Subject: New horizontal knee milling machine

We supply machine tools to repair and jobbing shops, and need a horizontal knee milling machine for heavy one-off steel work. We expect to sell 60 a year. Your works would build it. You are general machine builders, this volume pays for no dies, and you have only two fitters for hand-fitted slides.

Workpieces are up to 1.3 m long and 700 kg, clamped centrally with 18 mm T-slot bolts. Under power we need 800 mm of travel lengthwise, 250 mm across and 320 mm vertically, and at least 350 mm from spindle axis to table. Slots are sometimes cut at up to 40° either way from square to the spindle.

Customers own 7:24 no. 50 tooling for M24 drawbars, arbors with 71 mm running collars, and face mills up to 200 mm. They cut wet, and should remove 150 cm³ of steel a minute. We need spindle speeds from 35 to 1300 rpm, no more than a third apart, lengthwise feeds from 30 to 1000 mm/min, and 2000 mm/min rapid. They also climb-mill, so play in the table drive must be adjustable.

The spindle must stop within 1 second. Nothing the operator holds to move a slide by hand may spin under power feed. A loaded table must not sink when the power fails.

The machine has to pass a gate 2.4 m wide and 2.0 m high in one piece, and weigh no more than 4.5 t for the crane. Supply is 400 V, 50 Hz, three-phase, from a 32 A socket.

Works cost should stay below €48,000. Please favour parts that a repair shop can look after itself.

**Design reasoning**

**What the cut asks for**

- Power: 150 cm³/min at about 3 J/mm³ is 7.5 kW at the cutter. At 80 % gear efficiency that is 9.4 kW, so the motor is 11 kW. It draws 21.5 A; with feed motor (6.6 A), pump (0.3 A) and transformer (0.7 A) the total is 29.1 A. A 15 kW motor would overload the socket.
- Cutter: I set the limit at 1400 N·m. On a 200 mm mill that is 1400 / 0.1 = 14 kN.
- Table feed: 14 kN plus about 2 kN of slide friction; I design for 20 kN.
- Knee: about 1600 kg of knee, saddle, swivel and table, plus 700 kg of work, is 22.6 kN. With the cutter's 14 kN pointing down it is about 37 kN.

**Layout inside the gate**

| Choice | Taken | Rejected, and why |
|---|---|---|
| Main motor | Flanged to the column's back, axis 900 mm up | On top: its 350 mm flange over the 1806 mm overarm makes 2156 mm, too high for the gate |
| Feed drive | One 3 kW motor and gearbox in the knee | The same motor in line with the table screw: 2159 − 62 + 351 = 2448 mm, too wide. Separate motors for all slides also need three speed controls, which works against the cost limit |
| Spindle speeds | 18 by sliding gears | Inverter: 75 to 1300 rpm at full power is 17:1. A standard motor gives about 2:1, so five gear steps remain |
| Angled slots | Table swivels on the saddle | Swivelling spindle: the arbor support would have to turn with it |

**Eighteen speeds from three gear groups**

Twelve speeds from 35 to 1300 rpm would be 39 % apart, which is too coarse. Three groups of 3 × 3 × 2 give steps of 22 to 29 %. The lowest speed is 1460 × 26/54 × 16/39 × 18/47 × 15/57 = 29 rpm; the highest is 1460 rpm.

At 1400 N·m the 57-tooth spindle gear (module 5, 40 mm wide) carries 1400 / 0.1425 = 9.8 kN, or 49 N/mm² of width times module. That is moderate for case-hardened steel. Other teeth carry more: at 229 rpm and 11 kW the 18-tooth gear on shaft III (module 4, 23 mm wide) takes 364 N·m / 0.036 m = 10.1 kN, or 110 N/mm². Its root and flank stresses must be worked out before release.

A dial turns a perforated disc, which sets all three forks when a lever pushes it home.

The spindle runs in a 100 mm bore taper bearing at the front, set against a matched pair of 80 mm bore. With 14 kN at the nose, 120 mm ahead of the front bearing and with 277 mm between bearings, the front one carries 14 × 397/277 = 20 kN, before the gear's share. The rear ball bearing floats, so the spindle can grow with heat.

**One feed motor, three slides**

Jaw clutches send the feed to table, saddle or knee. Two magnetic clutches choose feed or rapid. Rapid is 1430 × 26/43 × 28/35 × 18/37 × 18/16 × 6 = 2271 mm/min; the feeds run from 24 to 1175 mm/min. Six sprung balls protect the train: 2600 N at 17 mm radius is 44 N·m before friction and 55 N·m with it, which is 26 kN on the table.

The table screw is Tr40x6. Its weakest section in tension is the M30 × 1.5 end thread: 26 000 N / 623 mm² = 42 MPa. For climb milling, a worm turns a second nut against the fixed one. One worm turn takes up 6/44 = 0.14 mm.

Handwheels and crank engage only while pushed in 6.5 mm; a spring throws them out.

Nothing fixed touches a handwheel, so rubbing on its turning screw could still drag it round. With a 20 N spring, which rubs at 15 mm and presses the hub on its cap at 14 mm, and 40 N of wheel on the shaft at 11 mm, that is 0.2 × (20 × 29 + 40 × 11) = 204 N·mm, or 0.2 N·m at μ = 0.2. The handle alone pulls back no harder: 0.2 kg × 9.81 × 0.104 m = 0.2 N·m. One handwheel is therefore filled in on the handle's side; the other still has three spokes in the model, and must be filled in too. Less the spoke opposite, this adds 0.5 kg at 62 mm, or 0.3 N·m, so 0.5 N·m holds the handle down.

**Holding the knee without power**

The lifting screw is Tr50x6. Its lead angle is 2.3°, against a friction angle of about 5.7° at μ = 0.1, so it cannot run back. Its 43 mm core carries 37 kN at 25 MPa.

**Slides for two fitters**

Table, saddle and knee each have a 1:100 taper gib with a screw at each end. Its 20 mm of adjustment takes up 0.2 mm of wear without refitting. Whether two fitters can keep up with 60 machines a year isn't shown; the hours per machine have to be worked out. The swivel's ways are 980 mm long. At either end of travel the table's middle is 450 mm from the swivel's axis, so a central load stays over these ways. But it then lies 450 − 245 = 205 mm outside the knee's ways, and the pull on the saddle's keepers and their screws has yet to be calculated.

**Materials and processes at 60 a year**

| Pieces | Material | Process | What it asks of the shape |
|---|---|---|---|
| Column, knee, saddle, swivel, table | Cast iron GJL-300 | Sand cast, machined | Stock on ways; core openings in the hollow castings |
| Base, overarm, housings, brackets | Cast iron | Sand cast, machined | Draft; hollow sections keep the mass down |
| Strips, keepers, gibs | GJL-300 | Milled, fitted | Straight, plain sections |
| Rear cowl, doors, motor hood | Aluminium A356 | Sand cast | No dies; walls of 5 to 8 mm |
| Tray, plates | Steel DC01 | Laser cut; tray bent | Relief holes at the tray's bends |
| Gears, spindle | 20MnCr5 | Turned, teeth cut, case-hardened | See below |
| Shafts, lead screws | 42CrMo4 | Turned, splined, ground | Necks where splines meet shoulders |
| Forks; lead nuts, gear bushes | Bronze CuSn12 | Cast; turned | Forks part through the rail's axis |
| Hand levers, posts, clamp screws | C45 | Turned, milled, bent | Round stock where possible |

Neighbouring gears in a spindle cluster stand as little as 2 mm apart, which leaves a hob no run-out. Their rims are therefore cut separately, then pressed or shrunk onto a toothed sleeve.

**Bought in**

Motors, bearings, magnetic clutches, the 160 N·m spindle brake, pumps, switchgear, lamp and coolant hose are catalogue items that a repair shop can replace.

**Order of assembly**

1. Fit tray and coolant pump to the base, which is also the tank; bolt on the column.
2. Fit the cabinets' panels and the oil pipes. Pass most gears through the column's side windows. Spindle and shaft IV enter from the front, shafts I to III from the rear.
3. Add speed selector, side cover and main motor.
4. Build the knee aside with its gearbox, set it against the column, then bolt on its strips and fit the gib.
5. Add saddle, swivel, table, screw and end brackets.
6. Fit hand drives, overarm, arbor support, doors, lamp and coolant outlet.

**Check against the brief**

| Target | Verdict |
|---|---|
| Work 1.3 m, 700 kg, 18 mm slots | Length and slots met: 1.45 m between the end troughs. 700 kg not shown at the ends of travel, until the keepers are calculated |
| Travel 800 / 250 / 320 mm under power | Met: nearly 900 mm with the trip dogs set wide; 285 and 355 mm after up to 15 mm lost at each limit switch |
| 350 mm below the axis | Met: 413 mm |
| 40° either way | Met: 45°, with the saddle forward |
| No. 50 taper, M24 drawbar, 71 mm collar | Sizes met: 29 mm spindle bore, 71 mm support bush; the drawbar itself is missing |
| 200 mm mills, 150 cm³/min, wet | Power met by calculation from 9550 × 7.5/1400 = 51 rpm up; cut and coolant return to be tested |
| 35 to 1300 rpm, steps within a third | Met: 29 to 1460 rpm, 29 % at most |
| Feeds 30 to 1000, rapid 2000 mm/min | Met: 24 to 1175, and 2271 |
| Adjustable play for climb milling | Met; behaviour in the cut to be tested |
| Stop within 1 s | To be tested: estimated 0.45 s, plus 0.1 s for a 20 kg mill. Not met in a mains failure |
| Hand drives still under power | Met by calculation for the filled handwheel: the sprung clutches part, and its heavy side pulls back with 0.5 N·m against 0.2 N·m of rubbing. Not shown for the other until it is filled in; to be tested at rapid |
| Knee holds without power | Met by the screw's friction: 5.7° against 2.3° of lead |
| Gate 2.4 × 2.0 m | Met: 2.16 × 1.81 m |
| 4.5 t | Estimated 3.85 t dry; to be weighed |
| 32 A socket | Met running, at 29.1 A; direct starting on the fuse to be tested |
| €48,000 | Not costed, which must be done before release. One feed motor, sand castings and catalogue parts serve it |

Trade-offs and open points:

- Full power is usable only above 9550 × 11/1400 = 75 rpm, gear losses ignored. Below that only the operator limits the cut, though at 29 rpm the motor can give 9550 × 11/29 = 3600 N·m. A torque limiter must be added, or the drive proved for that load.
- At 45° with the saddle fully forward, the table clears the knee by about 16 mm and, with the knee low, the speed lever's knob by about 11 mm, so little cross travel remains.
- With the arbor support over the table, the table rises only to 64 mm below the axis. Lamp and nozzle must also be swung aside near the top.
- After a limit switch trips, the slide is brought back by hand.
- The brake needs power, so the spindle coasts in a mains failure. The main motor must be ordered with a spring-applied brake of at least the same torque instead; it will stand out further behind the rear cowl. Its release has still to be worked out: it holds the gears at rest, yet the motor must jog them into mesh at each change of speed, and it must close fast enough for the 1 s.
- There is no dividing-head drive. Nor is there a drawbar yet: an M24 one to suit the 836 mm spindle must be added, as nothing else holds the tools.
- The need for a cutter guard is not met. A guard must be added before use. We must deliver it with the machine: adjustable round the cutter, with a switch that stops both spindle and feed when it is opened. Still to be worked out are a mount that suits both face mills and arbors and clears the raised table and the overarm, and the switch's place in the stop circuit.
- Hole mouths are deburred by hand, and the ways need oiling every shift.

The model that follows still has the old brake and no cutter guard. We will not release the machine for building until both are put right and the open points above are settled.

design.py (build123d, millimetres) builds the pieces and their assembly, and ends with product, the parts list, where each made piece names the folder of its shop programs. Its other words: bodies: what moves as one, the first standing still; joins: how the copies of a body hold; joints: a tree, each at 0 in the pose drawn; stops: copies that meet at the end of a range; couples: gears, screws, belts and cables; followers: pushed along until they touch; springs: their two ends; cables: drawn only; order: each copy with the way it comes from, and how far; show: about six seconds of the product at work; pushed: stays until it is moved on; yearly: how many are made in a year; spec: the ratings, loads, sizes and flows of such a product; drives: what moves each axis; tools: tool points with their payload; harnesses: wires and cables with their ends, holds and runs, cut to length; fills: oil, gas, sand, potting or vacuum in a vessel, not drawn; tolerances: datums, sizes and fits that matter, by piece. Part 1 of 11:

FILE: design.py
"""Horizontal knee milling machine with a swivelling table of 400 x 1700.

x runs from the operator to the motor, y along the table (the operator's right is -y), z up from the floor.
The large castings are drawn from the machine's datum, those of the saddle group from the swivel's axis.
Round pieces are drawn along z.
"""
import math
from collections import namedtuple
from contextlib import contextmanager
from functools import cache

from build123d import *


X, Y, Z = Vector(1, 0, 0), Vector(0, 1, 0), Vector(0, 0, 1)
CUT, KEEP = Mode.SUBTRACT, Mode.INTERSECT
RIGHT, LEFT = -1, 1
SIDES = (RIGHT, LEFT)
PLAY = 0.05  # running fits and ways
TIGHT, SNUG, SHRUNK = 0.03, 0.012, 0.08  # pressed hubs; bearing seats, k5; rims that go on hot
PLATE, SHEET, FOIL = 2.66, 1.9, 0.76  # stock thicknesses
GASKET, FELT, FELT_FITTED = 0.5, 3, 2.5
DRAFT = 0.02  # of sand castings
SPOT_FACE, EDGE_BREAK, HAND_BREAK = 1, 0.5, 0.3  # depth of a head's seat in a cast skin; milled and scraped chamfers on the cut edges that a hand meets
TICK_BALL, TICK_DEPTH = 0.8, 0.2  # of engraved lines


def polar(radius, angle, centre=(0, 0)):
    return (centre[0] + radius * math.cos(math.radians(angle)), centre[1] + radius * math.sin(math.radians(angle)))


def heading(a, b):
    return math.degrees(math.atan2(b[1] - a[1], b[0] - a[0]))


def third(a, from_a, b, from_b, side):
    """The centre at given distances from two others, left (1) or right (-1) of the line from a to b."""
    d = math.dist(a, b)
    return polar(from_a, heading(a, b) + side * math.degrees(math.acos((from_a**2 + d**2 - from_b**2) / (2 * from_a * d))), a)


def ring(circle, count, start=0, centre=(0, 0)):
    return [polar(circle / 2, start + 360 * k / count, centre) for k in range(count)]


def frame(at, way=Z, turn=0):
    """A place whose z points along way."""
    way = Vector(way).normalized()
    across = Y if abs(way.X) > 0.9 else X
    return Plane(at, x_dir=across - way * across.dot(way), z_dir=way).location * Rot(0, 0, turn)


# ---------------------------------------------------------------- base and column
BASE_TOP, BASE_FRONT, BASE_REAR, BASE_HALF = 165, -815, 916, 420
BASE_WALL = 17
LEVELLERS = [(x, side * y) for x, y in ((-760, 278), (834, 335)) for side in SIDES]
DRAIN_PLUG, DRAIN_WAY = (-469, -388.4, 52), Vector(-95, -519).normalized()
STRAINER = (-285, -65)
PUMP_X = 800
TRAY_RIM_Z = 190
TRAY_FOLD = [(80, 362), (-770, 362), (-850, 255)]  # the left half, from the rear
TRAY_RIM = [(20, 505), (-822, 505), (-992, 310)]

WAY_X, WAY_HALF, WAY_ROOT_X, NECK_HALF = -12, 205, 36, 176
FACE_X, RECESS_HALF = -2, 110  # the column's face between its ways
COLUMN_TOP, COLUMN_REAR, SHOULDER_Z = 1642, 806, 1322
SPINDLE_Z, MOTOR_Z = 1420, 900
FRONT_WALL, MIDDLE_WALL, REAR_WALL = (FACE_X, 68), (262, 297), (606, 640)
BRAKE_D, BRAKE_CIRCLE, BRAKE_FLANGE = 134, 148, 162
SPINDLE_BOSS_X = 728
FLANK_TOP, FLANK_FOOT = (222, 1578), (318, BASE_TOP)  # (half width, height) of the swelling on each side
FIELD = (219, 341)  # half widths, at those heights, of the raised field on it
COVER_X, COVER_Z, COVER_SIZE, COVER_PAD, COVER_THICK = 380, 1156, (370, 358), 327, 18
DOOR_X, DOOR_Z, DOOR_SIZE, DOOR_PAD, DOOR_FACE, DOOR_WALL = 398, 514, (506, 548), 345, 385, 5
CABINET_SIZE, CABINET_BACK = (420, 480), 150
HINGE_X, HINGE_Y, HINGE_Z = 660, 355, (362, 673)
DOOR_PANEL, DOOR_PANEL_Z, DOOR_PANEL_DEPTH = (346, 127), 652, 10
LATCH_X, LATCH_Z, EARTH_SCREW = 224, 545, (558, 313)
TONGUE_FACE, TONGUE_REACH, TONGUE_HALF, TONGUE_RAMP = -52.2, 46, 9, (4.5, 2.2)
SELECTOR_X, SELECTOR_Z, SELECTOR_SIZE, SELECTOR_PAD, SELECTOR_FACE = 396, 1065, (480, 410), 330, 380
SELECTOR_WINDOW, SELECTOR_ROOM, SELECTOR_WALLS = (420, 366), (408, 344), ((192, 208), (585, 600))
STATION_MIDDLE, STATION_PLATE, STATION_POCKET, STATION_FLOOR = (260, 1070), (140, 190), (208, 322, 991, 1149), 300  # the buttons' dry pocket
SPEED_DIAL, SPEED_LEVER = (408, 1085), (397, 965)
FOOT_PITCH = 160  # of the screws under the cabinets
COLUMN_DOWELS, SUMP_DRAIN = [(DOOR_X + side * FOOT_PITCH, side * 305) for side in SIDES], (560, 318, 816)
AT_COLUMN_DOWELS = [Pos(*p, BASE_TOP - 22) for p in COLUMN_DOWELS]
PANEL_SIZE, PANEL_THICK, PANEL_Y, PANEL_Z = (356, 390), 4.76, CABINET_BACK + 8, DOOR_Z + 20
COWL_FOOT, COWL_WALL, COWL_FLANGE = 214, 8, (280, 222, 1356, 185)  # half widths below and above, top, corner
COLUMN_GLASS = (232, -246, 1436)
COOLANT_BLOCK = (202, -176, 1622)
HOSE_PORT, HOSE_CLIP = (766, -178, SHOULDER_Z), (664, -190, 1566)
LAMP_FOOT, LAMP_ELBOW, LAMP_WRIST = (110, 250, 1406), (-130, 349, 1566), (-385, 425, 1476)
LAMP_AIM, AT_LAMP_SWITCH = Vector(-0.12, 0.48, -0.87).normalized(), frame((118, 230, 1062.5), Y)

# ---------------------------------------------------------------- overarm
ARM_FRONT, ARM_REAR, ARM_HALF, ARM_TOP, ARM_FLANGE = -580, 1028, 132, 1806, 26
ARM_TAIL_HALF, ARM_TAIL_Z, ARM_RANGE = 98, 1611, (-335, 365)
ARM_CLAMPS, ARM_CLAMP_Z, ARM_STUD_Z, ARM_CLAMP_HALF = (44, 635), 1604, 1592, 166
RACK_Y, RACK_WIDTH, RACK_MODULE, RACK_TEETH, RACK_START, RACK_PITCH_Z = 78, 25.4, 2.5, 144, -170, 1607
RACK_LENGTH, RACK_BACK, AT_RACK = RACK_TEETH * math.pi * RACK_MODULE, 1620, Pos(RACK_START, RACK_Y, RACK_PITCH_Z)
ARM_PINION_X, ARM_PINION_TEETH = 400, 20
ARM_PINION_Z = RACK_PITCH_Z - RACK_MODULE * ARM_PINION_TEETH / 2
BUSH_SCREW = Vector(ARM_PINION_X, 214, ARM_PINION_Z + 40 - PLAY / 2)  # holds the pinion's bush
SUPPORT_REAR, SUPPORT_NOSE, SUPPORT_BOLT = -485, -555, (-537, 1596)
DOVETAIL = 1 / math.tan(math.radians(55))

# ---------------------------------------------------------------- knee, saddle, table
X_RANGE, Y_RANGE, Z_RANGE, SWIVEL_RANGE = (-425, 475), (-57, 258), (-55, 330), (-45, 45)
LEAD, GIB_TAPER = 6, 1 / 100
GIB_TAKE_UP, GIB_SCREW, GIB_TAP, GIB_SCREW_OFF = 20, 40, 46, 8.5  # a gib's thick end stands out so far; its screws' length, their holes' depth and distance from its back
OIL_HOLE, OIL_BRANCH, OIL_JET, OIL_GROOVE, OILER = 5, 4, 2, 1.5, (8, 9)
KNEE_FRONT, KNEE_BACK, KNEE_TOP, KNEE_FLOOR, KNEE_CHIN = -940, -42, 750, 318, 376
KNEE_HALF, KNEE_CHEEK, KNEE_WAY_HALF, KNEE_WAY_Z = 200, 225, 245, 720
GUIDE_HALF, GUIDE_TOP, GUIDE_END, KNEE_WAY_END = 88, 780, -100, -186
HORN_HALF, HORN_Z, STRIP_BACK, STRIP_BOLT_Y, KNEE_CLAMP_Z = 280, (300, 980), 38, 243, 840
KNEE_STOP_Z, STOP_PIN, KNEE_REAR_WALL = 470, (40, 80), -62
HOOD_TOP, FEED_FLANGE_X = 525, -623
POST_X, POST_Y, POST_D, POST_TOP, POST_CLAMP = -757, 178, 44.45, 660, (-806, 285)
CROSS_LEVER = (-868, 296, 610)
FEED_DIAL = (292, 450)
FEED_WALLS = ((-566, -546), (-408, -388), (-172, -152))
FEED_NOSE, NOSE_BORE, FEED_BOX_PLAN, FEED_FLANGE = (-790, -602), 110, (-602, -136, 326, 640), (-630, -108, 322, 648)
FEED_WINDOW, BRUSH_X, BRUSH_Y = (-605, -140, 336, 625), (-489, -323), 300

CENTRE = -570  # the swivel's axis
SADDLE_HALF, SADDLE_END, SADDLE_TOP, SADDLE_CLAMP = 260, 390, 837, (-130, 737)
SCALE_R, LOBE_R, SLOT_R = 262, 350, 236
NUT_ARM_HALF, WIPER_FOOT = 50, 3
SWIVEL_FRONT, SWIVEL_REAR, SWIVEL_END, SWIVEL_POCKET, APRON = -238, 245, 490, 400, -256
T_BOLTS = [(way * math.sqrt(SLOT_R**2 - y**2), side * y) for way, y in ((-1, 228), (1, 135)) for side in SIDES]
T_BOLT_Z, T_BOLT_GATE = 860, -192
TABLE_CLAMP_Y, TABLE_CLAMP_Z, TABLE_LEVER_X = 205, 938, -222
BUTTON_Y, BUTTON_Z = (-298, -343, -379, -415), 885
BUTTON_BACK, WORM_FLANGE_X = -180, -208
TABLE_Y, TABLE_LENGTH, TABLE_WIDTH, TABLE_TOP, TABLE_WAY_Z = -25, 1700, 400, 1062, 962
TABLE_TAIL_HALF, TABLE_TAIL_Z, SLOT_PITCH, DOG_Z, DOG_Y = 131, 926, 90, 1008, (356, -460)
TROUGH_FLOOR, DRAIN_X = TABLE_TOP - 42, (168, 182)
SCREW_Z, BRACKET_THICK, BRACKET_BOSS = 921, 25, 55
AT_CENTRE, AT_TABLE = Pos(CENTRE, 0, 0), Pos(CENTRE, TABLE_Y, 0)

# ---------------------------------------------------------------- gear trains
# Every shaft lies along x; AXES gives its (y, z). Starts and ends are x in the machine.
AXES = {"spindle": (0, SPINDLE_Z), "shaft IV": (0, SPINDLE_Z - 180), "shaft III": (0, SPINDLE_Z - 310), "shaft I": (0, MOTOR_Z), "feed motor": (0, 445), "table shaft": (0, 700)}
AXES["shaft II"] = third(AXES["shaft I"], 120, AXES["shaft III"], 110, -1)
AXES["feed II"] = polar(70, -20, AXES["feed motor"])
AXES["feed III"] = polar(88, -8, AXES["feed II"])
AXES["feed V"] = polar(101, 52, AXES["feed II"])
AXES["feed IV"] = third(AXES["feed III"], 67.5, AXES["feed V"], 72.5, -1)
AXES["feed VI"] = polar(100, 40, AXES["feed V"])
AXES["crank shaft"] = polar(105, -43, AXES["table shaft"])
AXES["cross screw"] = polar(105, 205, AXES["table shaft"])
AXES["feed VII"] = third(AXES["feed VI"], 78.75, AXES["crank shaft"], 76.5, 1)
AXES["lift shaft"] = polar(82.5, 213, AXES["crank shaft"])
LIFT = (-495, AXES["lift shaft"][0])  # the lifting screw
LIFT_NUT_TOP, LIFT_SEAT = 470, 62  # the screw goes in with its thrust bearing on, which passes through the bore of its bevel
END_PLAY = 0.4  # of a row of gears between two bearings
BACKLASH = 0.06  # of the module, off each gear's teeth

SPLINES = {25: (6, 21, 5), 30: (6, 26, 6), 38: (8, 32, 6), 40: (8, 36, 7), 42: (8, 36, 7), 50: (8, 46, 9)}  # ISO 14, by outside diameter: ribs, core, rib width
SPLINE_RELIEF, SPLINE_PLAY = 0.3, 0.12  # on the diameters and on a rib's width, which hardening moves
KEY_SIZES = ((17, 5, 3, 1.9), (22, 6, 6, 3.5), (30, 8, 7, 4), (38, 10, 8, 5), (LIFT_SEAT, 12, 8, 5), (95, 22, 14, 9))  # keys to DIN 6885: seat up to, width, height, depth in the shaft
NARROW_RIMS = (32, 35)  # bores of rims whose key is too short to be 8 wide
SHIFT, RANGE_SHIFT, FEED_SHIFT, BACK_SHIFT, JAW_SHIFT = 50, 72, 32, 16, 7

# bore: (diameter, "spline", "key", "rim" or "free"); hubs: (start, end, diameter); groove: (start, diameter) for a fork; jaws: (face, way, outside, bore, count)
Gear = namedtuple("Gear", "body axis module teeth start width bore mate hubs groove jaws shift", defaults=(None, (), None, None, 0))
GROOVE = 10
GEARS = {
    "Input gear 26": Gear("shaft I", "shaft I", 3, 26, 577, 23, (40, "key"), None, [(562, 577, 58)]),
    "Input gear 54": Gear("shaft II", "shaft II", 3, 54, 577, 23, (39, "key"), "Input gear 26", [(600, 606, 58)]),
    "First cluster 16": Gear("first cluster", "shaft II", 4, 16, 352, 23, (38, "spline"), "Fixed gear 39", [(347, 352, 43), (375, 377, 53), (377, 428, 50 + TIGHT), (428, 527, 48 + TIGHT)]),
    "First cluster 22": Gear("first cluster", "shaft II", 4, 22, 377, 23, (50, "rim")),
    "First cluster 19": Gear("first cluster", "shaft II", 4, 19, 502, 23, (48, "rim"), "Fixed gear 36", [(428, 502, 65)], (435, 57)),
    "Fixed gear 39": Gear("shaft III", "shaft III", 4, 39, 302, 23, (42, "spline"), None, [(297, 302, 50), (325, 377, 52)]),
    "Fixed gear 33": Gear("shaft III", "shaft III", 4, 33, 377, 23, (42, "spline"), "First cluster 22", [(400, 452, 52)]),
    "Fixed gear 18": Gear("shaft III", "shaft III", 4, 18, 452, 23, (42, "spline"), None, [(475, 527, 52)]),
    "Fixed gear 28": Gear("shaft III", "shaft III", 4, 28, 527, 23, (42, "spline"), None, [(550, 552, 52)]),
    "Fixed gear 36": Gear("shaft III", "shaft III", 4, 36, 552, 23, (42, "spline"), None, [(575, 606 - END_PLAY, 50)]),
    "Second cluster 26": Gear("second cluster", "shaft IV", 4, 26, 352, 23, (42, "spline"), "Fixed gear 39", [(347, 352, 56), (375, 452, 76), (452, 500, 60 + SHRUNK), (500, 556, 52)], (425, 62)),
    "Second cluster 47": Gear("second cluster", "shaft IV", 4, 47, 452, 23, (60, "rim"), "Fixed gear 18", [(475, 477, 76)]),
    "Second cluster 37": Gear("second cluster", "shaft IV", 4, 37, 477, 23, (60, "rim"), "Fixed gear 28"),
    "Range cluster 15": Gear("range cluster", "shaft IV", 5, 15, 148, 42, (50, "spline"), "Spindle gear 57", [(190, 194, 65), (194, 212, 60 + TIGHT)], shift=0.3),
    "Range cluster 81": Gear("range cluster", "shaft IV", 3, 81, 194, 24, (50, "spline"), "Spindle gear 39", [(218, 244, 90), (244, 267, 64)], (226, 76)),
    "Spindle gear 57": Gear("spindle", "spindle", 5, 57, 76, 40, (85, "key"), None, [(116, 120, 125), (120, 149, 109)], shift=-0.3),
    "Spindle gear 39": Gear("spindle", "spindle", 3, 39, 194, 24, (82, "key"), None, [(165, 194, 106), (218, 238, 106)]),
    "Feed pinion 26": Gear("feed motor", "feed motor", 2, 26, -583, 16, (28 - TIGHT, "key"), None, [(-601, -583, 44)]),
    "Reduction gear 44": Gear("feed II", "feed II", 2, 44, -583, 16, (32, "rim"), "Feed pinion 26"),
    "Reduction gear 24": Gear("feed II", "feed II", 2, 24, -602, 16, (17, "free"), None, [(-586, -583, 40), (-583, -567, 32 + TIGHT), (-567, -566.1, 28)]),
    "Reduction gear 64": Gear("feed III", "feed III", 2, 64, -602, 16, (20, "key"), "Reduction gear 24", [(-586, -578, 36)]),
    "Feed cluster 18": Gear("third cluster", "feed III", 2.5, 18, -510, 14, (25, "spline"), "Feed gear 36", [(-514, -510, 28.5), (-496, -494, 38), (-494, -444, 34 + TIGHT), (-444, -440, 28.5)]),
    "Feed cluster 36": Gear("third cluster", "feed III", 2.5, 36, -494, 14, (34, "rim"), None, [(-480, -478, 48)]),
    "Feed cluster 27": Gear("third cluster", "feed III", 2.5, 27, -478, 14, (34, "rim"), "Feed gear 27", [(-464, -446, 54)], (-461, 45)),
    "Feed gear 36": Gear("feed IV", "feed IV", 2.5, 36, -542, 14, (25, "spline"), None, [(-546, -542, 28.5), (-528, -494, 34)]),
    "Feed gear 18": Gear("feed IV", "feed IV", 2.5, 18, -494, 14, (25, "spline"), "Feed cluster 36", [(-480, -446, 34)]),
    "Feed gear 27": Gear("feed IV", "feed IV", 2.5, 27, -446, 14, (25, "spline"), None, [(-432, -428, 34)]),
    "Feed gear 21": Gear("feed IV", "feed IV", 2.5, 21, -428, 14, (25, "spline"), None, [(-414, -348, 34)]),
    "Feed driver 18": Gear("feed IV", "feed IV", 2.5, 18, -348, 14, (25, "spline"), None, [(-334, -300, 34)]),
    "Feed gear 24": Gear("feed IV", "feed IV", 2.5, 24, -300, 14, (25, "spline"), None, [(-286, -270, 34)]),
    "Feed cluster 37": Gear("fourth cluster", "feed V", 2.5, 37, -396, 14, (25, "spline"), "Feed gear 21", [(-382, -348, 50), (-348, -318, 36 + TIGHT)], (-372, 38)),
    "Feed cluster 40": Gear("fourth cluster", "feed V", 2.5, 40, -348, 14, (36, "rim"), "Feed driver 18", [(-334, -332, 50)]),
    "Feed cluster 34": Gear("fourth cluster", "feed V", 2.5, 34, -332, 14, (36, "rim"), "Feed gear 24"),
    "Clutch pinion 13": Gear("feed V", "feed V", 2.5, 13, -204, 26, (17, "key"), None, [(-178, -172, 24)], shift=0.3),
    "Back gear 45": Gear("back gear", "feed IV", 2.5, 45, -192, 14, (35, "rim"), "Clutch pinion 13", shift=-0.3),
    "Back gear 18": Gear("back gear", "feed IV", 2.5, 18, -268, 10, (21, "free"), "Sliding gear 40", [(-269.9, -268, 34), (-258, -192, 38), (-192, -176, 35 + TIGHT), (-176, -172.1, 28)]),
    "Sliding gear 40": Gear("sliding gear", "feed V", 2.5, 40, -252, 14, (21, "free"), None, [(-238, -200, 46)], (-219, 34)),
    "Wide gear 40": Gear("wide gear", "feed VI", 2.5, 40, -268, 30, (21, "free"), "Sliding gear 40", [(-278, -268, 35 + SNUG), (-238, -176, 36), (-176, -172, 28.5)]),
    "Rapid idler 57": Gear("rapid idler", "feed V", 2, 57, -583, 16, (20, "free"), "Reduction gear 44", [(-567, -560.1, 28)]),
    "Rapid gear 43": Gear("rapid gear", "feed VI", 2, 43, -583, 16, (25, "free"), "Rapid idler 57", [(-567, -561, 44), (-561, -534, 35 + SNUG)]),
    "Output gear 28": Gear("feed VI", "feed VI", 2.5, 28, -602, 16, (22, "key"), None, [(-586, -583.1, 36)]),
    "Output gear 35": Gear("feed VII", "feed VII", 2.5, 35, -602, 16, (22, "key"), "Output gear 28", [(-605, -602, 33)]),
    "Knee pinion 18": Gear("feed VII", "feed VII", 3, 18, -826, 24, (20, "free"), None, [(-802, -799, 33)]),
    "Lift clutch gear 33": Gear("lift gear", "crank shaft", 3, 33, -826, 24, (36, "free"), "Knee pinion 18", [(-802, -799.1, 46)], jaws=(-826, -1, 62, 40, 9)),
    "Table gear 37": Gear("table shaft", "table shaft", 3, 37, -826, 24, (32, "key"), "Lift clutch gear 33", [(-836, -826, 52), (-802, -799, 40)]),
    "Cross clutch gear 33": Gear("cross gear", "cross screw", 3, 33, -826, 24, (36, "free"), "Table gear 37", [(-802, -799.1, 46)], jaws=(-826, -1, 62, 40, 9)),
    "Lift gear 22": Gear("crank shaft", "crank shaft", 3, 22, -357, 22, (22, "key"), None, [(-360, -357, 33)]),
    "Lift gear 33": Gear("lift shaft", "lift shaft", 3, 33, -357, 22, (22, "key"), "Lift gear 22", [(-360, -357, 33)]),
}

# Places that one piece fills twice or more, and its copy there
TWINS = {"Lift clutch gear 33": "Clutch gear 33-1", "Cross clutch gear 33": "Clutch gear 33-2", "Feed driver 18": "Feed gear 18-2", "Long feed rail": "Selector rail-4",
         "Bevel circlip": "Shaft circlip 35-1", "Dial circlip": "Shaft circlip 35-2", "Feather pin": "Dowel 4-1", "Trip pin": "Dowel 4-2", "Knee eccentric": "Pump eccentric-2"}

# For the direct drive this gear slides over the clutch pinion, whose teeth enter a ring of holes round its socket. It is 2 clear of them before it meets the back gear.
SOCKET_GEAR, SOCKET_DEPTH, SOCKET_BORE, SOCKET_HOLES = "Sliding gear 40", 4.1, 32, (ring(35, GEARS["Clutch pinion 13"].teeth), 5.5)
# Both gears of the range cluster take their torque from the shaft's spline. The large one is pressed over a spigot of the small one, on a splined mandrel: the recess's bore and depth.
RECESSED_GEAR, GEAR_RECESS = "Range cluster 81", (60, 19)
BUSH_WALL, BUSH_LENGTHS = 1.5, {17: 15, 20: 20, 21: 20, 25: 20, 36: 25}  # by bore


def span(g):
    """Where a gear starts and ends, with its hubs."""
    return min([g.start, *[hub[0] for hub in g.hubs]]), max([g.start + g.width, *[hub[1] for hub in g.hubs]])


# A free gear runs on a bronze bush, a long one on two: (gear, bore, the end that it is pressed in from, way)
BUSHES = [(name, g.bore[0], end - SOCKET_DEPTH * (name == SOCKET_GEAR and way < 0), way) for name, g in GEARS.items() if g.bore[1] == "free"
          for end, way in zip(span(g), (1, -1)) if way == 1 or span(g)[1] - span(g)[0] > 2 * BUSH_LENGTHS[g.bore[0]]]

# A shaft's start, then its steps: (end, diameter), (end, diameter, "spline") or (end, flats, "hexagon"). A step under a keyed hub gets its keyway from KEYS.
Shaft = namedtuple("Shaft", "body axis start steps")
SHAFTS = {
    "Shaft I": Shaft("shaft I", "shaft I", 278, [(297, 30), (352, 35 + TIGHT), (562, 38), (600, 40 + TIGHT), (606, 48), (642, 50), (690, 42 + SNUG)]),
    "Shaft II": Shaft("shaft II", "shaft II", 219, [(237, 20 + TIGHT), (278, 26), (297, 30), (577, 38, "spline"), (606, 39 + TIGHT), (642, 50)]),
    "Shaft III": Shaft("shaft III", "shaft III", 272, [(297, 35), (606, 42, "spline"), (631, 45), (635, 54)]),
    "Shaft IV": Shaft("shaft IV", "shaft IV", 12, [(16, 70), (62, 60), (76, 58), (272, 50, "spline"), (297, 45), (606, 42, "spline"), (631, 35)]),
    "Feed stud": Shaft("knee", "feed II", -604.6, [(-602.1, 26), (-566, 17 - PLAY), (-546, 16 + TIGHT)]),
    "Feed shaft III": Shaft("feed III", "feed III", -602, [(-578, 20 + TIGHT), (-546, 20), (-408, 25, "spline"), (-368, 20)]),
    "Feed shaft IV": Shaft("feed IV", "feed IV", -560, [(-546, 20), (-270, 25, "spline"), (-172, 21 - PLAY), (-158, 20)]),
    "Feed shaft V": Shaft("feed V", "feed V", -587, [(-584.35, 20 - PLAY), (-583.05, 19), (-560, 20 - PLAY), (-546, 20), (-428, 28), (-268, 25, "spline"), (-204, 21 - PLAY), (-172, 17 + TIGHT), (-160, 17)]),
    "Feed shaft VI": Shaft("feed VI", "feed VI", -602, [(-583.1, 22 + TIGHT), (-534, 25 - PLAY), (-278, 25, "spline"), (-172, 21 - PLAY), (-158, 20)]),
    "Feed shaft VII": Shaft("feed VII", "feed VII", -862, [(-846, 16), (-826.1, 17, "hexagon"), (-799, 20 - PLAY), (-784, 25), (-620, 30), (-605, 25), (-586, 22 + TIGHT)]),
    "Crank shaft": Shaft("crank shaft", "crank shaft", -1066, [(-1059.05, 22 - PLAY), (-1046.4, 18), (-1002, 22 - PLAY), (-936, 28 - PLAY), (-918, 30), (-874.1, 48), (-826.1, 40, "spline"), (-799, 36 - PLAY), (-783, 30), (-375, 28), (-360, 25), (-335, 22 + TIGHT)]),
    "Table shaft": Shaft("table shaft", "table shaft", -927, [(-908, 30), (-836, 40), (-799, 32 + TIGHT), (-783, 30), (-134, 25, "spline"), (-120, 20)]),
    "Cross screw": Shaft("cross screw", "cross screw", -1064, [(-1018, 22 - PLAY), (-942, 28 - PLAY), (-916, 40), (-911, 48), (-885, 40), (-874.1, 39), (-826.1, 40, "spline"), (-799, 36 - PLAY), (-782, 35), (-770, 25), (-230, 32)]),  # Tr32x6
    "Lift shaft": Shaft("lift shaft", "lift shaft", -447, [(-410, 19 + TIGHT), (-395, 25), (-375, 30), (-360, 25), (-335, 22 + TIGHT)]),
}

# By the hub that it drives: the piece in which it is sunk, body, axis, the seat's diameter, start, length.
Key = namedtuple("Key", "seat body axis d start length")
KEYS = {
    "Input gear 26": Key("Shaft I", "shaft I", "shaft I", 40, 568, 25),
    "Coupling half": Key("Shaft I", "shaft I", "shaft I", 42, 654, 25),
    "Brake rotor": Key("Shaft I", "shaft I", "shaft I", 35, 330, 20),
    "Input gear 54": Key("Shaft II", "shaft II", "shaft II", 39, 579, 25),
    "Pump eccentric": Key("Shaft II", "shaft II", "shaft II", 20, 221, 14),
    "First cluster 22": Key("First cluster 16", "first cluster", "shaft II", 50, 379, 20),
    "First cluster 19": Key("First cluster 16", "first cluster", "shaft II", 48, 503, 20),
    "Second cluster 47": Key("Second cluster 26", "second cluster", "shaft IV", 60, 455, 20),
    "Second cluster 37": Key("Second cluster 26", "second cluster", "shaft IV", 60, 478, 20),
    "Spindle gear 57": Key("Spindle", "spindle", "spindle", 85, 78, 70),
    "Spindle gear 39": Key("Spindle", "spindle", "spindle", 82, 167, 70),
    "Reduction gear 44": Key("Reduction gear 24", "feed II", "feed II", 32, -582, 14),
    "Reduction gear 64": Key("Feed shaft III", "feed III", "feed III", 20, -600, 20),
    "Knee eccentric": Key("Feed shaft III", "feed III", "feed III", 20, -384, 14),
    "Feed cluster 36": Key("Feed cluster 18", "third cluster", "feed III", 34, -489, 20),
    "Feed cluster 40": Key("Feed cluster 37", "fourth cluster", "feed V", 36, -343, 20),
    "Clutch pinion 13": Key("Feed shaft V", "feed V", "feed V", 17, -198, 20),
    "Back gear 45": Key("Back gear 18", "back gear", "feed IV", 35, -191, 14),
    "Output gear 28": Key("Feed shaft VI", "feed VI", "feed VI", 22, -600, 14),
    "Output gear 35": Key("Feed shaft VII", "feed VII", "feed VII", 22, -602, 14),
    "Table gear 37": Key("Table shaft", "table shaft", "table shaft", 32, -828, 20),
    "Lift gear 22": Key("Crank shaft", "crank shaft", "crank shaft", 22, -357, 20),
    "crank": Key("Crank shaft", "crank shaft", "crank shaft", 22, -1016.5, 14),
    "cross wheel": Key("Cross screw", "cross screw", "cross screw", 22, -1032.5, 14),
    "Lift gear 33": Key("Lift shaft", "lift shaft", "lift shaft", 22, -357, 20),
    "Lift bevel 22": Key("Lift shaft", "lift shaft", "lift shaft", 19, -438, 20),
}

BEARING_SIZES = {  # bore, outside, width
    "6203": (17, 40, 12), "6204": (20, 47, 14), "6205": (25, 52, 15), "6206": (30, 62, 16), "6207": (35, 72, 17), "6210": (50, 90, 20),
    "6306": (30, 72, 19), "6309": (45, 100, 25), "6407": (35, 100, 25), "22312": (60, 130, 46),
    "32208": (40, 80, 24.75), "32216": (80, 140, 35.25), "32216 DT": (80, 140, 78.5), "32220": (100, 180, 49),
    "51306": (30, 60, 21)}
Bearing = namedtuple("Bearing", "code at way shaft turns housing stands")


def on_axis(axis, x):
    return (x, *AXES[axis])


def seated(code, shaft, x, housing="Column", stands="frame", way=1):
    """A bearing on one of the shafts along x, from x onward in the direction way."""
    body, axis = SHAFTS[shaft][:2] if shaft in SHAFTS else ("spindle", "spindle")
    return Bearing(code, on_axis(axis, x), X * way, shaft, body, housing, stands)


# The two middle bearings of the spindle are a matched pair in tandem, set against the front one. The lock nut slides their cones along the spindle, and so sets the preload of all three.
SPINDLE_NUT_X, PAIR_PITCH = 348.25, BEARING_SIZES["32216 DT"][2] - BEARING_SIZES["32216"][2]
CONE_END, CUP_START = 0.94, 0.2  # of a taper bearing's width, from the cone's back
CONE_SPACER, CUP_SPACER = (80, 94), (131, 139.8)  # bore, outside
BEARINGS = {
    "I front": seated("6306", "Shaft I", 278), "I rear": seated("6210", "Shaft I", 606),
    "II front": seated("6306", "Shaft II", 278), "II rear": seated("6210", "Shaft II", 606),
    "III front": seated("6407", "Shaft III", 272), "III rear": seated("6309", "Shaft III", 606),
    "IV front": seated("22312", "Shaft IV", 16), "IV middle": seated("6309", "Shaft IV", 272), "IV rear": seated("6407", "Shaft IV", 606),
    "spindle front": seated("32220", "Spindle", 8), "spindle thrust": seated("32216 DT", "Spindle", SPINDLE_NUT_X, way=-1), "spindle rear": seated("6210", "Spindle", 702),
    "feed III front": seated("6204", "Feed shaft III", -560, "Feed housing", "knee"), "feed III rear": seated("6204", "Feed shaft III", -408, "Feed housing", "knee"),
    "feed IV front": seated("6204", "Feed shaft IV", -560, "Feed housing", "knee"), "feed IV rear": seated("6204", "Feed shaft IV", -172, "Feed housing", "knee"),
    "feed V front": seated("6204", "Feed shaft V", -560, "Feed housing", "knee"), "feed V rear": seated("6203", "Feed shaft V", -172, "Feed housing", "knee"),
    "feed VI front": Bearing("6207", on_axis("feed VI", -561), X, "Rapid gear 43", "rapid gear", "Feed housing", "knee"), "feed VI rear": seated("6204", "Feed shaft VI", -172, "Feed housing", "knee"),
    "feed VII front": seated("6205", "Feed shaft VII", -799, "Knee", "knee"), "feed VII rear": seated("6205", "Feed shaft VII", -620, "Knee", "knee"),
    "crank front": seated("6206", "Crank shaft", -918, "Knee", "knee", -1), "crank middle": seated("6206", "Crank shaft", -799, "Knee", "knee"), "crank rear": seated("6205", "Crank shaft", -375, "Knee", "knee"),
    "table shaft front": seated("6306", "Table shaft", -927, "Knee", "knee"), "table shaft middle": seated("6206", "Table shaft", -799, "Knee", "knee"), "table shaft rear": seated("6204", "Table shaft", -134, "Knee", "knee"),
    "cross front": seated("32208", "Cross screw", -916, "Knee", "knee", -1), "cross thrust": seated("32208", "Cross screw", -911, "Knee", "knee"),
    "cross rear": seated("6207", "Cross screw", -799, "Knee", "knee"),
    "lift front": seated("6205", "Lift shaft", -410, "Knee", "knee"), "lift rear": seated("6205", "Lift shaft", -375, "Knee", "knee"),
    "lift thrust": Bearing("51306", (*LIFT, 567), Z, "Lifting screw", "lifting screw", "Knee", "knee"),
    **{f"table {name}": Bearing("51306", (CENTRE, TABLE_Y + side * (TABLE_LENGTH / 2 + BRACKET_BOSS), SCREW_Z), -Y * side, "Table screw", "table screw", f"End bracket-{k + 1}", "table") for k, (name, side) in enumerate((("right", RIGHT), ("left", LEFT)))},
}
THRUST_SHOULDER, THRUST_BOSS = BEARINGS["cross thrust"].at[0] + BEARING_SIZES["32208"][2], -879  # the cross screw's collar lies between two taper roller bearings
CIRCLIP_SIZES = {47: (1.75, 49.5), 52: (2, 55), 72: (2.5, 75), 90: (3, 93.5), 100: (3, 103.5), 140: (4, 144)}  # DIN 472, by bore: thickness, groove
CIRCLIPS = {"I rear": ("shaft I", 90, 626), "II rear": ("shaft II", 90, 626), "III rear": ("shaft III", 100, 631), "IV rear": ("shaft IV", 100, 631), "spindle thrust": ("spindle", 140, 265.75),
            **{f"{axis} front": (axis, 47, -561.75) for axis in ("feed III", "feed IV", "feed V")}, "feed VI front": ("feed VI", 72, -563.5),
            "feed VII front": ("feed VII", 52, -784), "feed VII rear": ("feed VII", 52, -622), "lift front": ("lift shaft", 52, -395), "lift rear": ("lift shaft", 52, -377), "crank rear": ("crank shaft", 52, -377)}
INPUT_SEALS, END_CAPS, END_CAP_X = ("shaft I", "shaft II"), ("shaft III", "shaft IV"), 638

# A selector is a perforated disc before three pairs of racks. A pinion between the two racks of a pair makes one go back as the other goes on.
# The disc is drawn off, turned to one of its 18 steps and pushed home: a rack's stepped end then meets no hole, a small or a large one, and sets its fork.
# way: where the racks point; face: the disc's, when home; disc: diameter, thickness; rack, pin: diameters; axle: the pinion's shoulder screw; step: the one drawn
Selector = namedtuple("Selector", "on opener centre way face disc rack pin module block pinion axle step")
SELECTORS = {"Speed": Selector("frame", "speed lever", (265, SPEED_DIAL[1]), 1, 452, (200, 8), 12, 6, 1.25, (332, 372), 352, (8, 10, 6, 11), 11),
             "Feed": Selector("knee", "feed knob", FEED_DIAL, -1, -668, (108, 6), 7, 3.5, 1, (-660, -612), -625, (5, 6, 4, 8), 15)}
SPEED, FEED = SELECTORS.values()
STEPS, PINION_TEETH, KNOB_PULL, LEVER_SWING = 18, 18, 70, 180
LEVER_MODULE, LEVER_TEETH, LEVER_RACK_D, LEVER_RACK_X, YOKE_X = 2, 34, 20, (228, 478), (454, 478)
LEVER_RACK = (312, SPEED_LEVER[1] - LEVER_MODULE * (LEVER_TEETH / 2 - 1) - LEVER_RACK_D / 2)
DISC_PULL = math.radians(LEVER_SWING) * LEVER_MODULE * LEVER_TEETH / 2
BALL, DIMPLE, DETENT_SPRING = 8, 6, (5.5, 7.5, 14)  # the spring's bore, outside and fitted length
BALL_SINK = BALL / math.sqrt(2) - DIMPLE / 2  # from a dimpled face to the middle of its ball
DETENT_DEPTH = BALL_SINK + math.sqrt(BALL**2 - DETENT_SPRING[0]**2) / 2 + DETENT_SPRING[2]
STEM_DETENT = (-648, 135)  # the ball that keeps the feed knob pushed home: x, and its angle about the stem
DETENT_R = {"speed dial": 36, "speed lever": 19, "feed dial": 42}

# By name: the grooved gear, the fork's body, its rail's (y, z), its boss's start and end, its selector, the places that it takes in the order of rising speed,
# for how many steps it keeps each, and where its own rack and the counter rack lie before the disc
Fork = namedtuple("Fork", "shifts body rail boss selector stands keeps racks")
RAIL_D = ROD_D = 15.875  # bright bar
ROD_SEAT = 20  # the depth of the tapped hole for a lever's rod
RAIL_LENGTHS = {"Selector rail": 418, "Short feed rail": 213}
FORKS = {
    "First fork": Fork("First cluster 19", "first fork", (155, 1020), (269, 448), SPEED, (-SHIFT, SHIFT, 0), 1, ((-39, -37), (-39, -5))),
    "Second fork": Fork("Second cluster 26", "second fork", (155, 1150), (269, 438), SPEED, (0, SHIFT, -SHIFT), 3, ((-59, 37), (-59, 69))),
    "Range fork": Fork("Range cluster 81", "range fork", (205, 1205), (283, 331), SPEED, (-RANGE_SHIFT, 0), 9, ((-42, 75), (-10, 75))),
    "Third fork": Fork("Feed cluster 27", "third fork", (280, 368), (-492, -441), FEED, (-FEED_SHIFT, FEED_SHIFT, 0), 3, ((3, -44), (-20, -44))),
    "Fourth fork": Fork("Feed cluster 37", "fourth fork", (280, 522), (-492, -327), FEED, (0, -FEED_SHIFT, FEED_SHIFT), 1, ((-22, 5), (-22, -18))),
    "Back gear fork": Fork("Sliding gear 40", "back gear fork", (280, 522), (-254, -174), FEED, (-BACK_SHIFT, 0), 9, ((1, 34), (-22, 34))),
}
RACK_TIP = (1.8, 4)  # off the radius, length
LUG, RACK_TAILS = 12, {12: (8, 22), 7: (5, 20)}  # a fork's lug; by a rack's diameter, its tail's thread and length
RACK_COPIES = {name: (rack, f"{kind} counter rack-{k % 3 + 1}", f"{kind} pinion-{k % 3 + 1}")
               for k, (name, rack, kind) in enumerate(zip(FORKS, ("Speed rack-1", "Speed rack-2", "Range rack-1", "Feed rack-1", "Feed rack-2", "Back gear rack-1"), ["Speed"] * 3 + ["Feed"] * 3))}

# Six sprung balls drive the knee pinion, and ride out of their dimples at 55 N m, which is 26 kN on the table.
OVERLOAD_GEAR, OVERLOAD_BALLS, DISC_SPRING = "Knee pinion 18", ring(34, 6, 30), (25.4, 50, 2, 2.9)  # DIN 2093 B 50: bore, outside, thickness, fitted height

# An eccentric on shaft II works the oil pump, 0.5 litres a minute. Three pipes lead from a manifold: one through a jet to the sight glass, and two along the roof,
# which drip on the gears and into a trough over the spindle's middle bearings, and end in drillings to its front and rear bearings.
PLUNGER, PUMP_THROW, PUMP_PAD, PUMP_FOOT = Vector(228, *AXES["shaft II"]), 3, 28, -82
MANIFOLD, G18, PIPE_D = Vector(PLUNGER.X, -174, 1156), (9.728, 0.907), 7.938
MANIFOLD_PORTS = [(Vector(0, 0, -22), -Z), (Vector(0, 0, 14), Z), (Vector(22, 0, 14), Z), (Vector(68, 0, 0), X)]
PUMP_PORT, PIPE_SOCKET = Vector(0, -20, -54), (8, 12, 5)  # bore, depth, how far the pipe goes in
REAR_SOCKET_DEPTH = 20  # the pipe is pushed in further to clear its fitting
FRONT_SOCKET, REAR_SOCKET, RISER_X = Vector(FRONT_WALL[1], -55, 1568), Vector(REAR_WALL[0], -42, 1512), 338
TROUGH, TROUGH_Z = (MIDDLE_WALL[1], 352, -86, -32), (1440, 1494, 1505)  # underside, floor, rim
PIPE_ENDS = [MANIFOLD + p + way * 10 for p, way in MANIFOLD_PORTS]
PIPES = {"Delivery pipe": [PIPE_ENDS[0], (PLUNGER.X, MANIFOLD.Y, PLUNGER.Z + PUMP_PORT.Z), PLUNGER + PUMP_PORT - Y * 10],
         "Glass pipe": [PIPE_ENDS[1], (PLUNGER.X, MANIFOLD.Y, 1440), (PLUNGER.X, -203, 1440)],
         "Front oil pipe": [PIPE_ENDS[2], (PIPE_ENDS[2].X, MANIFOLD.Y, 1480), (PIPE_ENDS[2].X, FRONT_SOCKET.Y, FRONT_SOCKET.Z), FRONT_SOCKET - X * PIPE_SOCKET[2]],
         "Rear oil pipe": [PIPE_ENDS[3], (RISER_X, MANIFOLD.Y, MANIFOLD.Z), (RISER_X, -105, REAR_SOCKET.Z), (RISER_X, REAR_SOCKET.Y, REAR_SOCKET.Z), REAR_SOCKET + X * PIPE_SOCKET[2]]}
PIPE_BEND = 16
DRIPS = {"Front oil pipe": [Vector(x, FRONT_SOCKET.Y, FRONT_SOCKET.Z) for x in (96, 206)],
         "Rear oil pipe": [Vector(RISER_X, -65, REAR_SOCKET.Z), *[Vector(x, REAR_SOCKET.Y, REAR_SOCKET.Z) for x in (388, 464, 540, 588)]]}
# A second such pump leans into the knee's sump from the end of feed shaft III, 0.2 litres a minute; its manifold feeds three hoses.
KNEE_PLUNGER, PUMP_LEAN = on_axis("feed III", -377), 17
AT_KNEE_PUMP, AT_KNEE_MANIFOLD = frame(KNEE_PLUNGER, (0, *polar(1, PUMP_LEAN)), 90), Pos(-230, -183, 470) * Rot(0, 0, 180)
KNEE_PUMP_LIFT = polar(PUMP_THROW, PUMP_LEAN)[0]
# Each hose ends in a fitting screwed through a lug or wall: over the feed gears, into the clutch room, at the lifting screw's bevels; mouth, way, thickness
SPOUTS = [(Vector(-226, 140, 660), X, 14), (Vector(-780, -125, 708), X, 20), (Vector(-428, -50, 562), -Y, 14)]

# Straight bevels, each drawn with its apex at the origin. turn: the angle of its first tooth; hubs: (start, end, diameter) from the apex
Bevel = namedtuple("Bevel", "body apex way module teeth mate face turn bore hubs jaws", defaults=(None,))
LIFT_APEX, LOWER_APEX, UPPER_APEX = (LIFT[0], *AXES["lift shaft"]), on_axis("table shaft", CENTRE), (CENTRE, 0, SCREW_Z)
BEVELS = {
    "Lift bevel 22": Bevel("lift shaft", LIFT_APEX, X, 3, 22, 44, 20, 270, (19, "key"), [(66, 82, 44), (82, 85, 33)]),
    "Lift bevel 44": Bevel("lifting screw", LIFT_APEX, -Z, 3, 44, 22, 20, 180 / 44, (LIFT_SEAT, "key"), [(LIFT_APEX[2] - 565, 30, 72), (30, LIFT_APEX[2] - 537, 90)]),
    "Sliding bevel 18": Bevel("sliding bevel", LOWER_APEX, X, 4, 18, 16, 14, 90, (25, "spline"), [(34, 49.9, 46), (49.9, 95.05, 35 - PLAY), (95.05, 96.65, 33), (96.65, 100, 35 - PLAY)]),
    "Centre bevel 16": Bevel("centre shaft", LOWER_APEX, Z, 4, 16, 18, 14, 180 / 16, (22, "key"), [(38, 76.9, 42)]),
    "Centre bevel 18": Bevel("centre shaft", UPPER_APEX, -Z, 5, 18, 18, 18, 90, (22, "key"), [(47, 72.9, 50)]),
    "Table bevel 18": Bevel("table bevel", UPPER_APEX, -Y, 5, 18, 18, 18, 280, (41, "free"), [(47, 56.9, 72), (56.9, 100, 60 - PLAY)], (100, 1, 59, 41, 7)),
    "Selector bevel": Bevel("speed dial", (SPEED_DIAL[0], *SPEED.centre), Y, 2, 20, 20, 8, 4.5, (14, "pin"), [(22, 36, 26)]),
}

# ---------------------------------------------------------------- switchgear
# By name: what is bought, width along the rail, height, depth, grams, and its clamps: above / below, in tiers from the front
MOTOR_BREAKER = "1 3 5, 13 / 2 4 6, 14"
DEVICES = {
    "Main breaker": ("motor protection breaker 3-pole 20 to 25 A 400 V", 45, 90, 75, 290, MOTOR_BREAKER),
    "Feed breaker": ("motor protection breaker 3-pole 6 to 10 A 400 V", 45, 90, 75, 280, MOTOR_BREAKER),
    "Pump breaker": ("motor protection breaker 3-pole 0.25 to 0.4 A 400 V", 45, 90, 75, 250, MOTOR_BREAKER),
    "Control breaker": ("circuit breaker 1-pole C6 400 V", 18, 85, 70, 115, "1 / 2"),
    "Contactor": ("contactor 3-pole 25 A, coil 24 V AC", 45, 85, 97, 370, "1 3 5, A1 21 / 2 4 6, A2 22"),
    "Relay": ("relay with socket, 4 changeover contacts 6 A, coil 24 V AC", 27, 78, 68, 95, "12 22 32 42, 14 24 34 44 / 11 21 31 41, A1 A2"),
    "Timer": ("off-delay timer relay 24 V, 0.1 to 10 s, 5 A", 22.5, 86, 80, 110, "A1 B1 15 / 16 18 A2"),
    "Rectifier": ("bridge rectifier module for a rail, 27 V AC to 24 V DC 10 A", 70, 80, 60, 260, " / AC1 AC2 P M"),
    "Terminal": ("screw terminal for a 35 mm rail, four clamps to 6 mm2, 41 A 800 V", 6.2, 48, 42, 12, "a, b / c, d"),
    "Earth terminal": ("earth terminal that bonds to its 35 mm rail, four clamps to 6 mm2", 6.2, 48, 42, 20, "a, b / c, d"),
    "End stop": ("screw clamp end stop for a 35 mm rail", 9.5, 44, 30, 9, " / "),
}
# The nets of each cabinet's terminals; 0, the return of both low voltages, is earthed in the left one.
TERMINALS = {RIGHT: "0 3 11 13 4 PE 5 6 7 8 9 15 18 19 21 23 25 16 41 42 U2 V2 W2 PE T1 T2 PE U3 V3 W3 PE U1 V1 W1 PE L1 L2 L3 PE".split(),
             LEFT: "PE T2 T1 0 44 13 11 42 41 16 15 10 9 8 7 6 3 2 1 0 50".split()}
# The rails: cabinet, height on its plate, and what stands on it between two end stops: its mark in the circuit, the device, and the net at each of its clamps
RAILS = [(RIGHT, 140, [("F1", "Control breaker", "1L1 / T1"), ("F2", "Control breaker", "1L2 / T2"),
                       ("Q3", "Pump breaker", "1L1 1L2 1L3 / 4L1 4L2 4L3"), ("Q2", "Feed breaker", "1L1 1L2 1L3 / 3L1 3L2 3L3"), ("Q1", "Main breaker", "1L1 1L2 1L3, 3 / 2L1 2L2 2L3, 4")]),
         (RIGHT, -16, [("KM4", "Contactor", "3L1 3L2 3L3, 20 21 / U2 V2 W2, 0 22"), ("KM5", "Contactor", "3L1 3L2 3L3, 22 19 / W2 V2 U2, 0 20"),  # feed motor, both ways
                       ("KM3", "Contactor", "4L1 4L2 4L3, 9 / U3 V3 W3, 0"),  # coolant pump
                       ("KM1", "Contactor", "2L1 2L2 2L3, 12 13 / U1 V1 W1, 0 14"), ("KM2", "Contactor", "2L1 2L2 2L3, 14 11 / W1 V1 U1, 0 12")]),  # main motor, both ways
         (LEFT, 140, [("F3", "Control breaker", "24 / 1"), ("F5", "Control breaker", "24 / 50"), ("F4", "Control breaker", "30 / 31"), ("VC", "Rectifier", " / 31 32 40 0"),
                      ("KT", "Timer", "1 9 40 / - 43 0"),  # brake
                      ("KA1", "Relay", "- - - 44, 9 10 16 / 8 6 6 43, 9 0"),  # run
                      ("KA2", "Relay", "- 41, 16 42 / 6 40, 15 0")]),  # rapid
         *[(side, -153, [(f"X{k + 1}", "Earth terminal" if net == "PE" or (net, side) == ("0", LEFT) else "Terminal", net + " / ") for k, net in enumerate(nets)]) for side, nets in TERMINALS.items()]]
DIN_RAIL, DUCT, TRANSFORMER_V, TRANSFORMER_FEET = 290, (300, 25, 60), -16, (90, 84)
AT_PANELS = {side: frame((DOOR_X, side * (PANEL_Y + PANEL_THICK), PANEL_Z), Y * side, 90 + 90 * side) for side in SIDES}
DUCTS = [Pos(0, 62), Pos(0, -94), *[Pos(u, 0) * Rot(0, 0, 90) for u in (-163, 163)]]
DUCT_HOLES, RAIL_HOLES = (-120, 120), (-136, 136)
NICHE_BACK, SIDE_OUTLET, CONDUIT, ELBOW = -147, (-668, 495), 32.2, (38, 34)
VAULT_X, VAULT_TOP = (-652, -668, -684), 582  # three cables cross over the feed motor, tied up in a recess
AT_STRIP, STRIP_NETS = frame((-612, NICHE_BACK, 522), -Y), "PE U2 V2 W2 16 17 18 18 19 21 23 25 41 42".split()  # in the knee's niche

# Cable glands: thread, the casting, the seat, the way it points, the wall's thickness
Gland = namedtuple("Gland", "thread host at way wall")
GLAND_SIZES, CABINET_FLOOR = {25: (13.4, 29, 28), 16: (8, 20, 22)}, DOOR_Z - CABINET_SIZE[1] / 2  # by thread: cable, across flats, height
GLANDS = {**{name: Gland(thread, "Column", Vector(x, side * 184, CABINET_FLOOR), Z, 20) for name, thread, side, x in (
              ("mains", 25, RIGHT, 518), ("motor", 25, RIGHT, 476), ("pump", 16, RIGHT, 440), ("right primary", 16, RIGHT, 410), ("right link", 25, RIGHT, 338),
              ("left link", 25, LEFT, 380), ("brake", 16, LEFT, 436), ("left primary", 16, LEFT, 466))},
          **{name: Gland(16, "Column", Vector(141, y, 715), -X, 47) for name, y in (("station", 322), ("lamp", 294))},
          "gear room": Gland(16, "Column", Vector(REAR_WALL[1], -90, 950), X, REAR_WALL[1] - REAR_WALL[0]),
          "selector": Gland(16, "Selector housing", Vector(178, 359, 1012), -X, 30),
          "clutches": Gland(16, "Feed housing", Vector(FEED_BOX_PLAN[0], 282, 592), -X, 12),
          "lever": Gland(16, "Knee", Vector(-885, 150, 498), -Z, 35)}

# Mounts for cable ties: what carries each, its place with x along the bundle, and the bundle's diameter. Those on the doors are stuck on, the others screwed.
Tie = namedtuple("Tie", "host place d")
HOSTS = {"Column": "frame", "Selector housing": "frame", "Knee": "knee", "Feed housing": "knee", "Right door": "right door", "Left door": "left door"}
TIE_HOLE, TIE_HIGH, CABINET_WALLS = -11, 7, (DOOR_X - CABINET_SIZE[0] / 2, DOOR_X + CABINET_SIZE[0] / 2)


def ties(host, way, run, d, **places):
    return {name.replace("_", " "): Tie(host, Plane(at, x_dir=run, z_dir=way).location, d) for name, at in places.items()}

TIES = {**ties("Column", X, Z, 10, swivel_1=(CABINET_WALLS[0], -270, 520), swivel_2=(CABINET_WALLS[0], -270, 345), feed_1=(CABINET_WALLS[0], -305, 345),
               station_1=(CABINET_WALLS[0], 270, 620), station_2=(CABINET_WALLS[0], 270, 460), station_3=(CABINET_WALLS[0], 270, 345),
               lamp_1=(CABINET_WALLS[0], 230, 640), lamp_2=(CABINET_WALLS[0], 205, 400)),
        **ties("Column", Z, X, 10, swivel_3=(285, -225, CABINET_FLOOR), feed_2=(320, -305, CABINET_FLOOR), station_4=(290, 225, CABINET_FLOOR)),
        **{name + place: tie for name, door, side, d in (("right ", "Right door", RIGHT, 16), ("left ", "Left door", LEFT, 7)) for place, tie in {
            **ties("Column", -X, Z, d, jamb=(CABINET_WALLS[1], side * 315, 410)),
            **ties(door, -Y * side, Z, d, door_1=(600, side * (DOOR_FACE - DOOR_WALL), 590)),
            **ties(door, -Y * side, X, d, door_2=(500, side * (DOOR_FACE - DOOR_PANEL_DEPTH - DOOR_WALL), DOOR_PANEL_Z))}.items()},
        **ties("Column", X, Z, 13.4, motor_1=(COLUMN_REAR, -135, 400), motor_2=(COLUMN_REAR, -135, 600)),
        **ties("Column", X, Z, 8, brake_1=(MIDDLE_WALL[1], -115, 890), brake_2=(REAR_WALL[1], -100, 830)),
        **ties("Column", -Y, Z, 8, brake_3=(560, 132, 560), brake_4=(436, 132, 330)),
        **ties("Selector housing", -Y, X, 5, jog_1=(410, SELECTOR_FACE - 12, 902), jog_2=(290, SELECTOR_FACE - 12, 902)),
        **ties("Knee", Z, X, 8, oil_1=(-400, -145, 607), oil_2=(-640, -145, 607)), **ties("Knee", -X, Y, 8, oil_3=(-136, -110, 600), oil_4=(-136, 70, 645)),
        **ties("Knee", -Y, X, 8, lever_1=(-745, 129, 496)), **ties("Knee", -Z, Y, 5, vault_1=(VAULT_X[0], 0, VAULT_TOP)),
        **ties("Knee", -Z, Y, 8, vault_2=(VAULT_X[1], 0, VAULT_TOP), vault_3=(VAULT_X[2], 0, VAULT_TOP)),
        **ties("Knee", -Z, X, 5, limit_1=(-540, -135, KNEE_FLOOR), limit_2=(-340, -135, KNEE_FLOOR), limit_3=(-140, -135, KNEE_FLOOR)),
        **ties("Knee", Y, Z, 5, limit_4=(SIDE_OUTLET[0] - 15, KNEE_HALF, 600)), **ties("Knee", Y, X, 5, limit_5=(-600, KNEE_HALF, 680))}
STUCK = {name: tie for name, tie in TIES.items() if "door" in tie.host}

# Sealed switches: one jogs the motor while the selector's disc goes home; one in each cabinet lets the contactors drop when its door is unlatched.
AT_MICROSWITCHES = [frame((505, LEVER_RACK[0] + 5, LEVER_RACK[1] - 27), -Y), *[frame((LATCH_X - 21, side * 326.5, LATCH_Z - side * 20), Y * side, 180) for side in SIDES]]
SWITCH_HOLES = [(-11, -5), (11, 5)]
# Two more on the knee stop the feed motor before the ends of the travel: one meets cams on the column, one cams under the saddle. Hand wheel or crank bring the slide back.
TRAVEL_CAM, CAM_FLAT, CAM_TRACK, CAM_HOLES, OVERTRAVEL = (44, 25, 9), 15, -7, [(-8, 5), (8, 5)], 8
SADDLE_SWITCH, KNEE_SWITCH = Vector(CENTRE + sum(Y_RANGE) / 2, 212, KNEE_WAY_Z - 38.5), Vector(FACE_X - 19.5, -60, HORN_Z[0])
AT_TRAVEL_SWITCHES = [frame(KNEE_SWITCH, -Z, -90), frame(SADDLE_SWITCH, Y, 180)]
AT_TRAVEL_CAMS = {"Column": [frame((FACE_X, KNEE_SWITCH.Y - CAM_TRACK, KNEE_SWITCH.Z - 5 + end + way * (CAM_FLAT - OVERTRAVEL)), -X, -90) for end, way in zip(Z_RANGE, SIDES)],
                  "Keeper": [frame((SADDLE_SWITCH.X - end - way * (CAM_FLAT - OVERTRAVEL), SADDLE_SWITCH.Y + 5 - CAM_TRACK, KNEE_WAY_Z - 19), -Z, 180) for end, way in zip(Y_RANGE, SIDES)]}

# ---------------------------------------------------------------- screws
# way: where the shank points; grip: what it passes before its thread holds; places: where the heads bear
Screws = namedtuple("Screws", "standard d length grip way body places")
CAP, HEX, PAN = "ISO4762", "ISO4017", "ISO7045"
CAP_HEADS = {3: (5.5, 2.5), 4: (7, 3), 5: (8.5, 4), 6: (10, 5), 8: (13, 6), 10: (16, 8), 12: (18, 10), 16: (24, 14), 20: (30, 17)}  # diameter, key
HEX_HEADS = {8: (13, 5.3, 6.8), 10: (16, 6.4, 8.4), 12: (18, 7.5, 10.8), 16: (24, 10, 14.8)}  # across flats, height of head, of nut
PAN_HEADS = {3: (5.6, 2.4), 4: (8, 3.1), 5: (9.5, 3.7), 6: (12, 4.6)}
CLEAR = {3: 3.4, 4: 4.5, 5: 5.5, 6: 6.6, 8: 9, 10: 11, 12: 13.5, 16: 17.5, 20: 22}
PITCH = {3: 0.5, 4: 0.7, 5: 0.8, 6: 1, 8: 1.25, 10: 1.5, 12: 1.75, 16: 2, 20: 2.5}

FLANK_LEAN = math.degrees(math.atan2(FLANK_FOOT[0] - FLANK_TOP[0], FLANK_TOP[1] - FLANK_FOOT[1]))
ON_FLANK = Pos(0, -FLANK_TOP[0], FLANK_TOP[1]) * Rot(90 - FLANK_LEAN, 0, 0)
LIFTING_PLATE, RATING_PLATE = (ON_FLANK * Pos(385, -128), (126, 76)), (ON_FLANK * Pos(527, -121), (74, 50))
NAME_PLATE = (34, 20)


def corners(width, height, u=0, v=0):
    return [(u + a * width / 2, v + b * height / 2) for a in SIDES for b in SIDES]


KNEE_PLATES = {"Wiring plate": ((-619, 513), (212, 194)), "Filler plate": ((-406, 503), (190, 170))}  # middle (x, z), size
PLATE_HOLES = {name: corners(w - 18, h - 18) + [(0, side * (h / 2 - 9)) for side in SIDES if w > 200] for name, (_, (w, h)) in KNEE_PLATES.items()}
WIPERS = [(0, 791, 190), (171, 761, 160), (-186, 761, 130)]  # middle (y, z), length
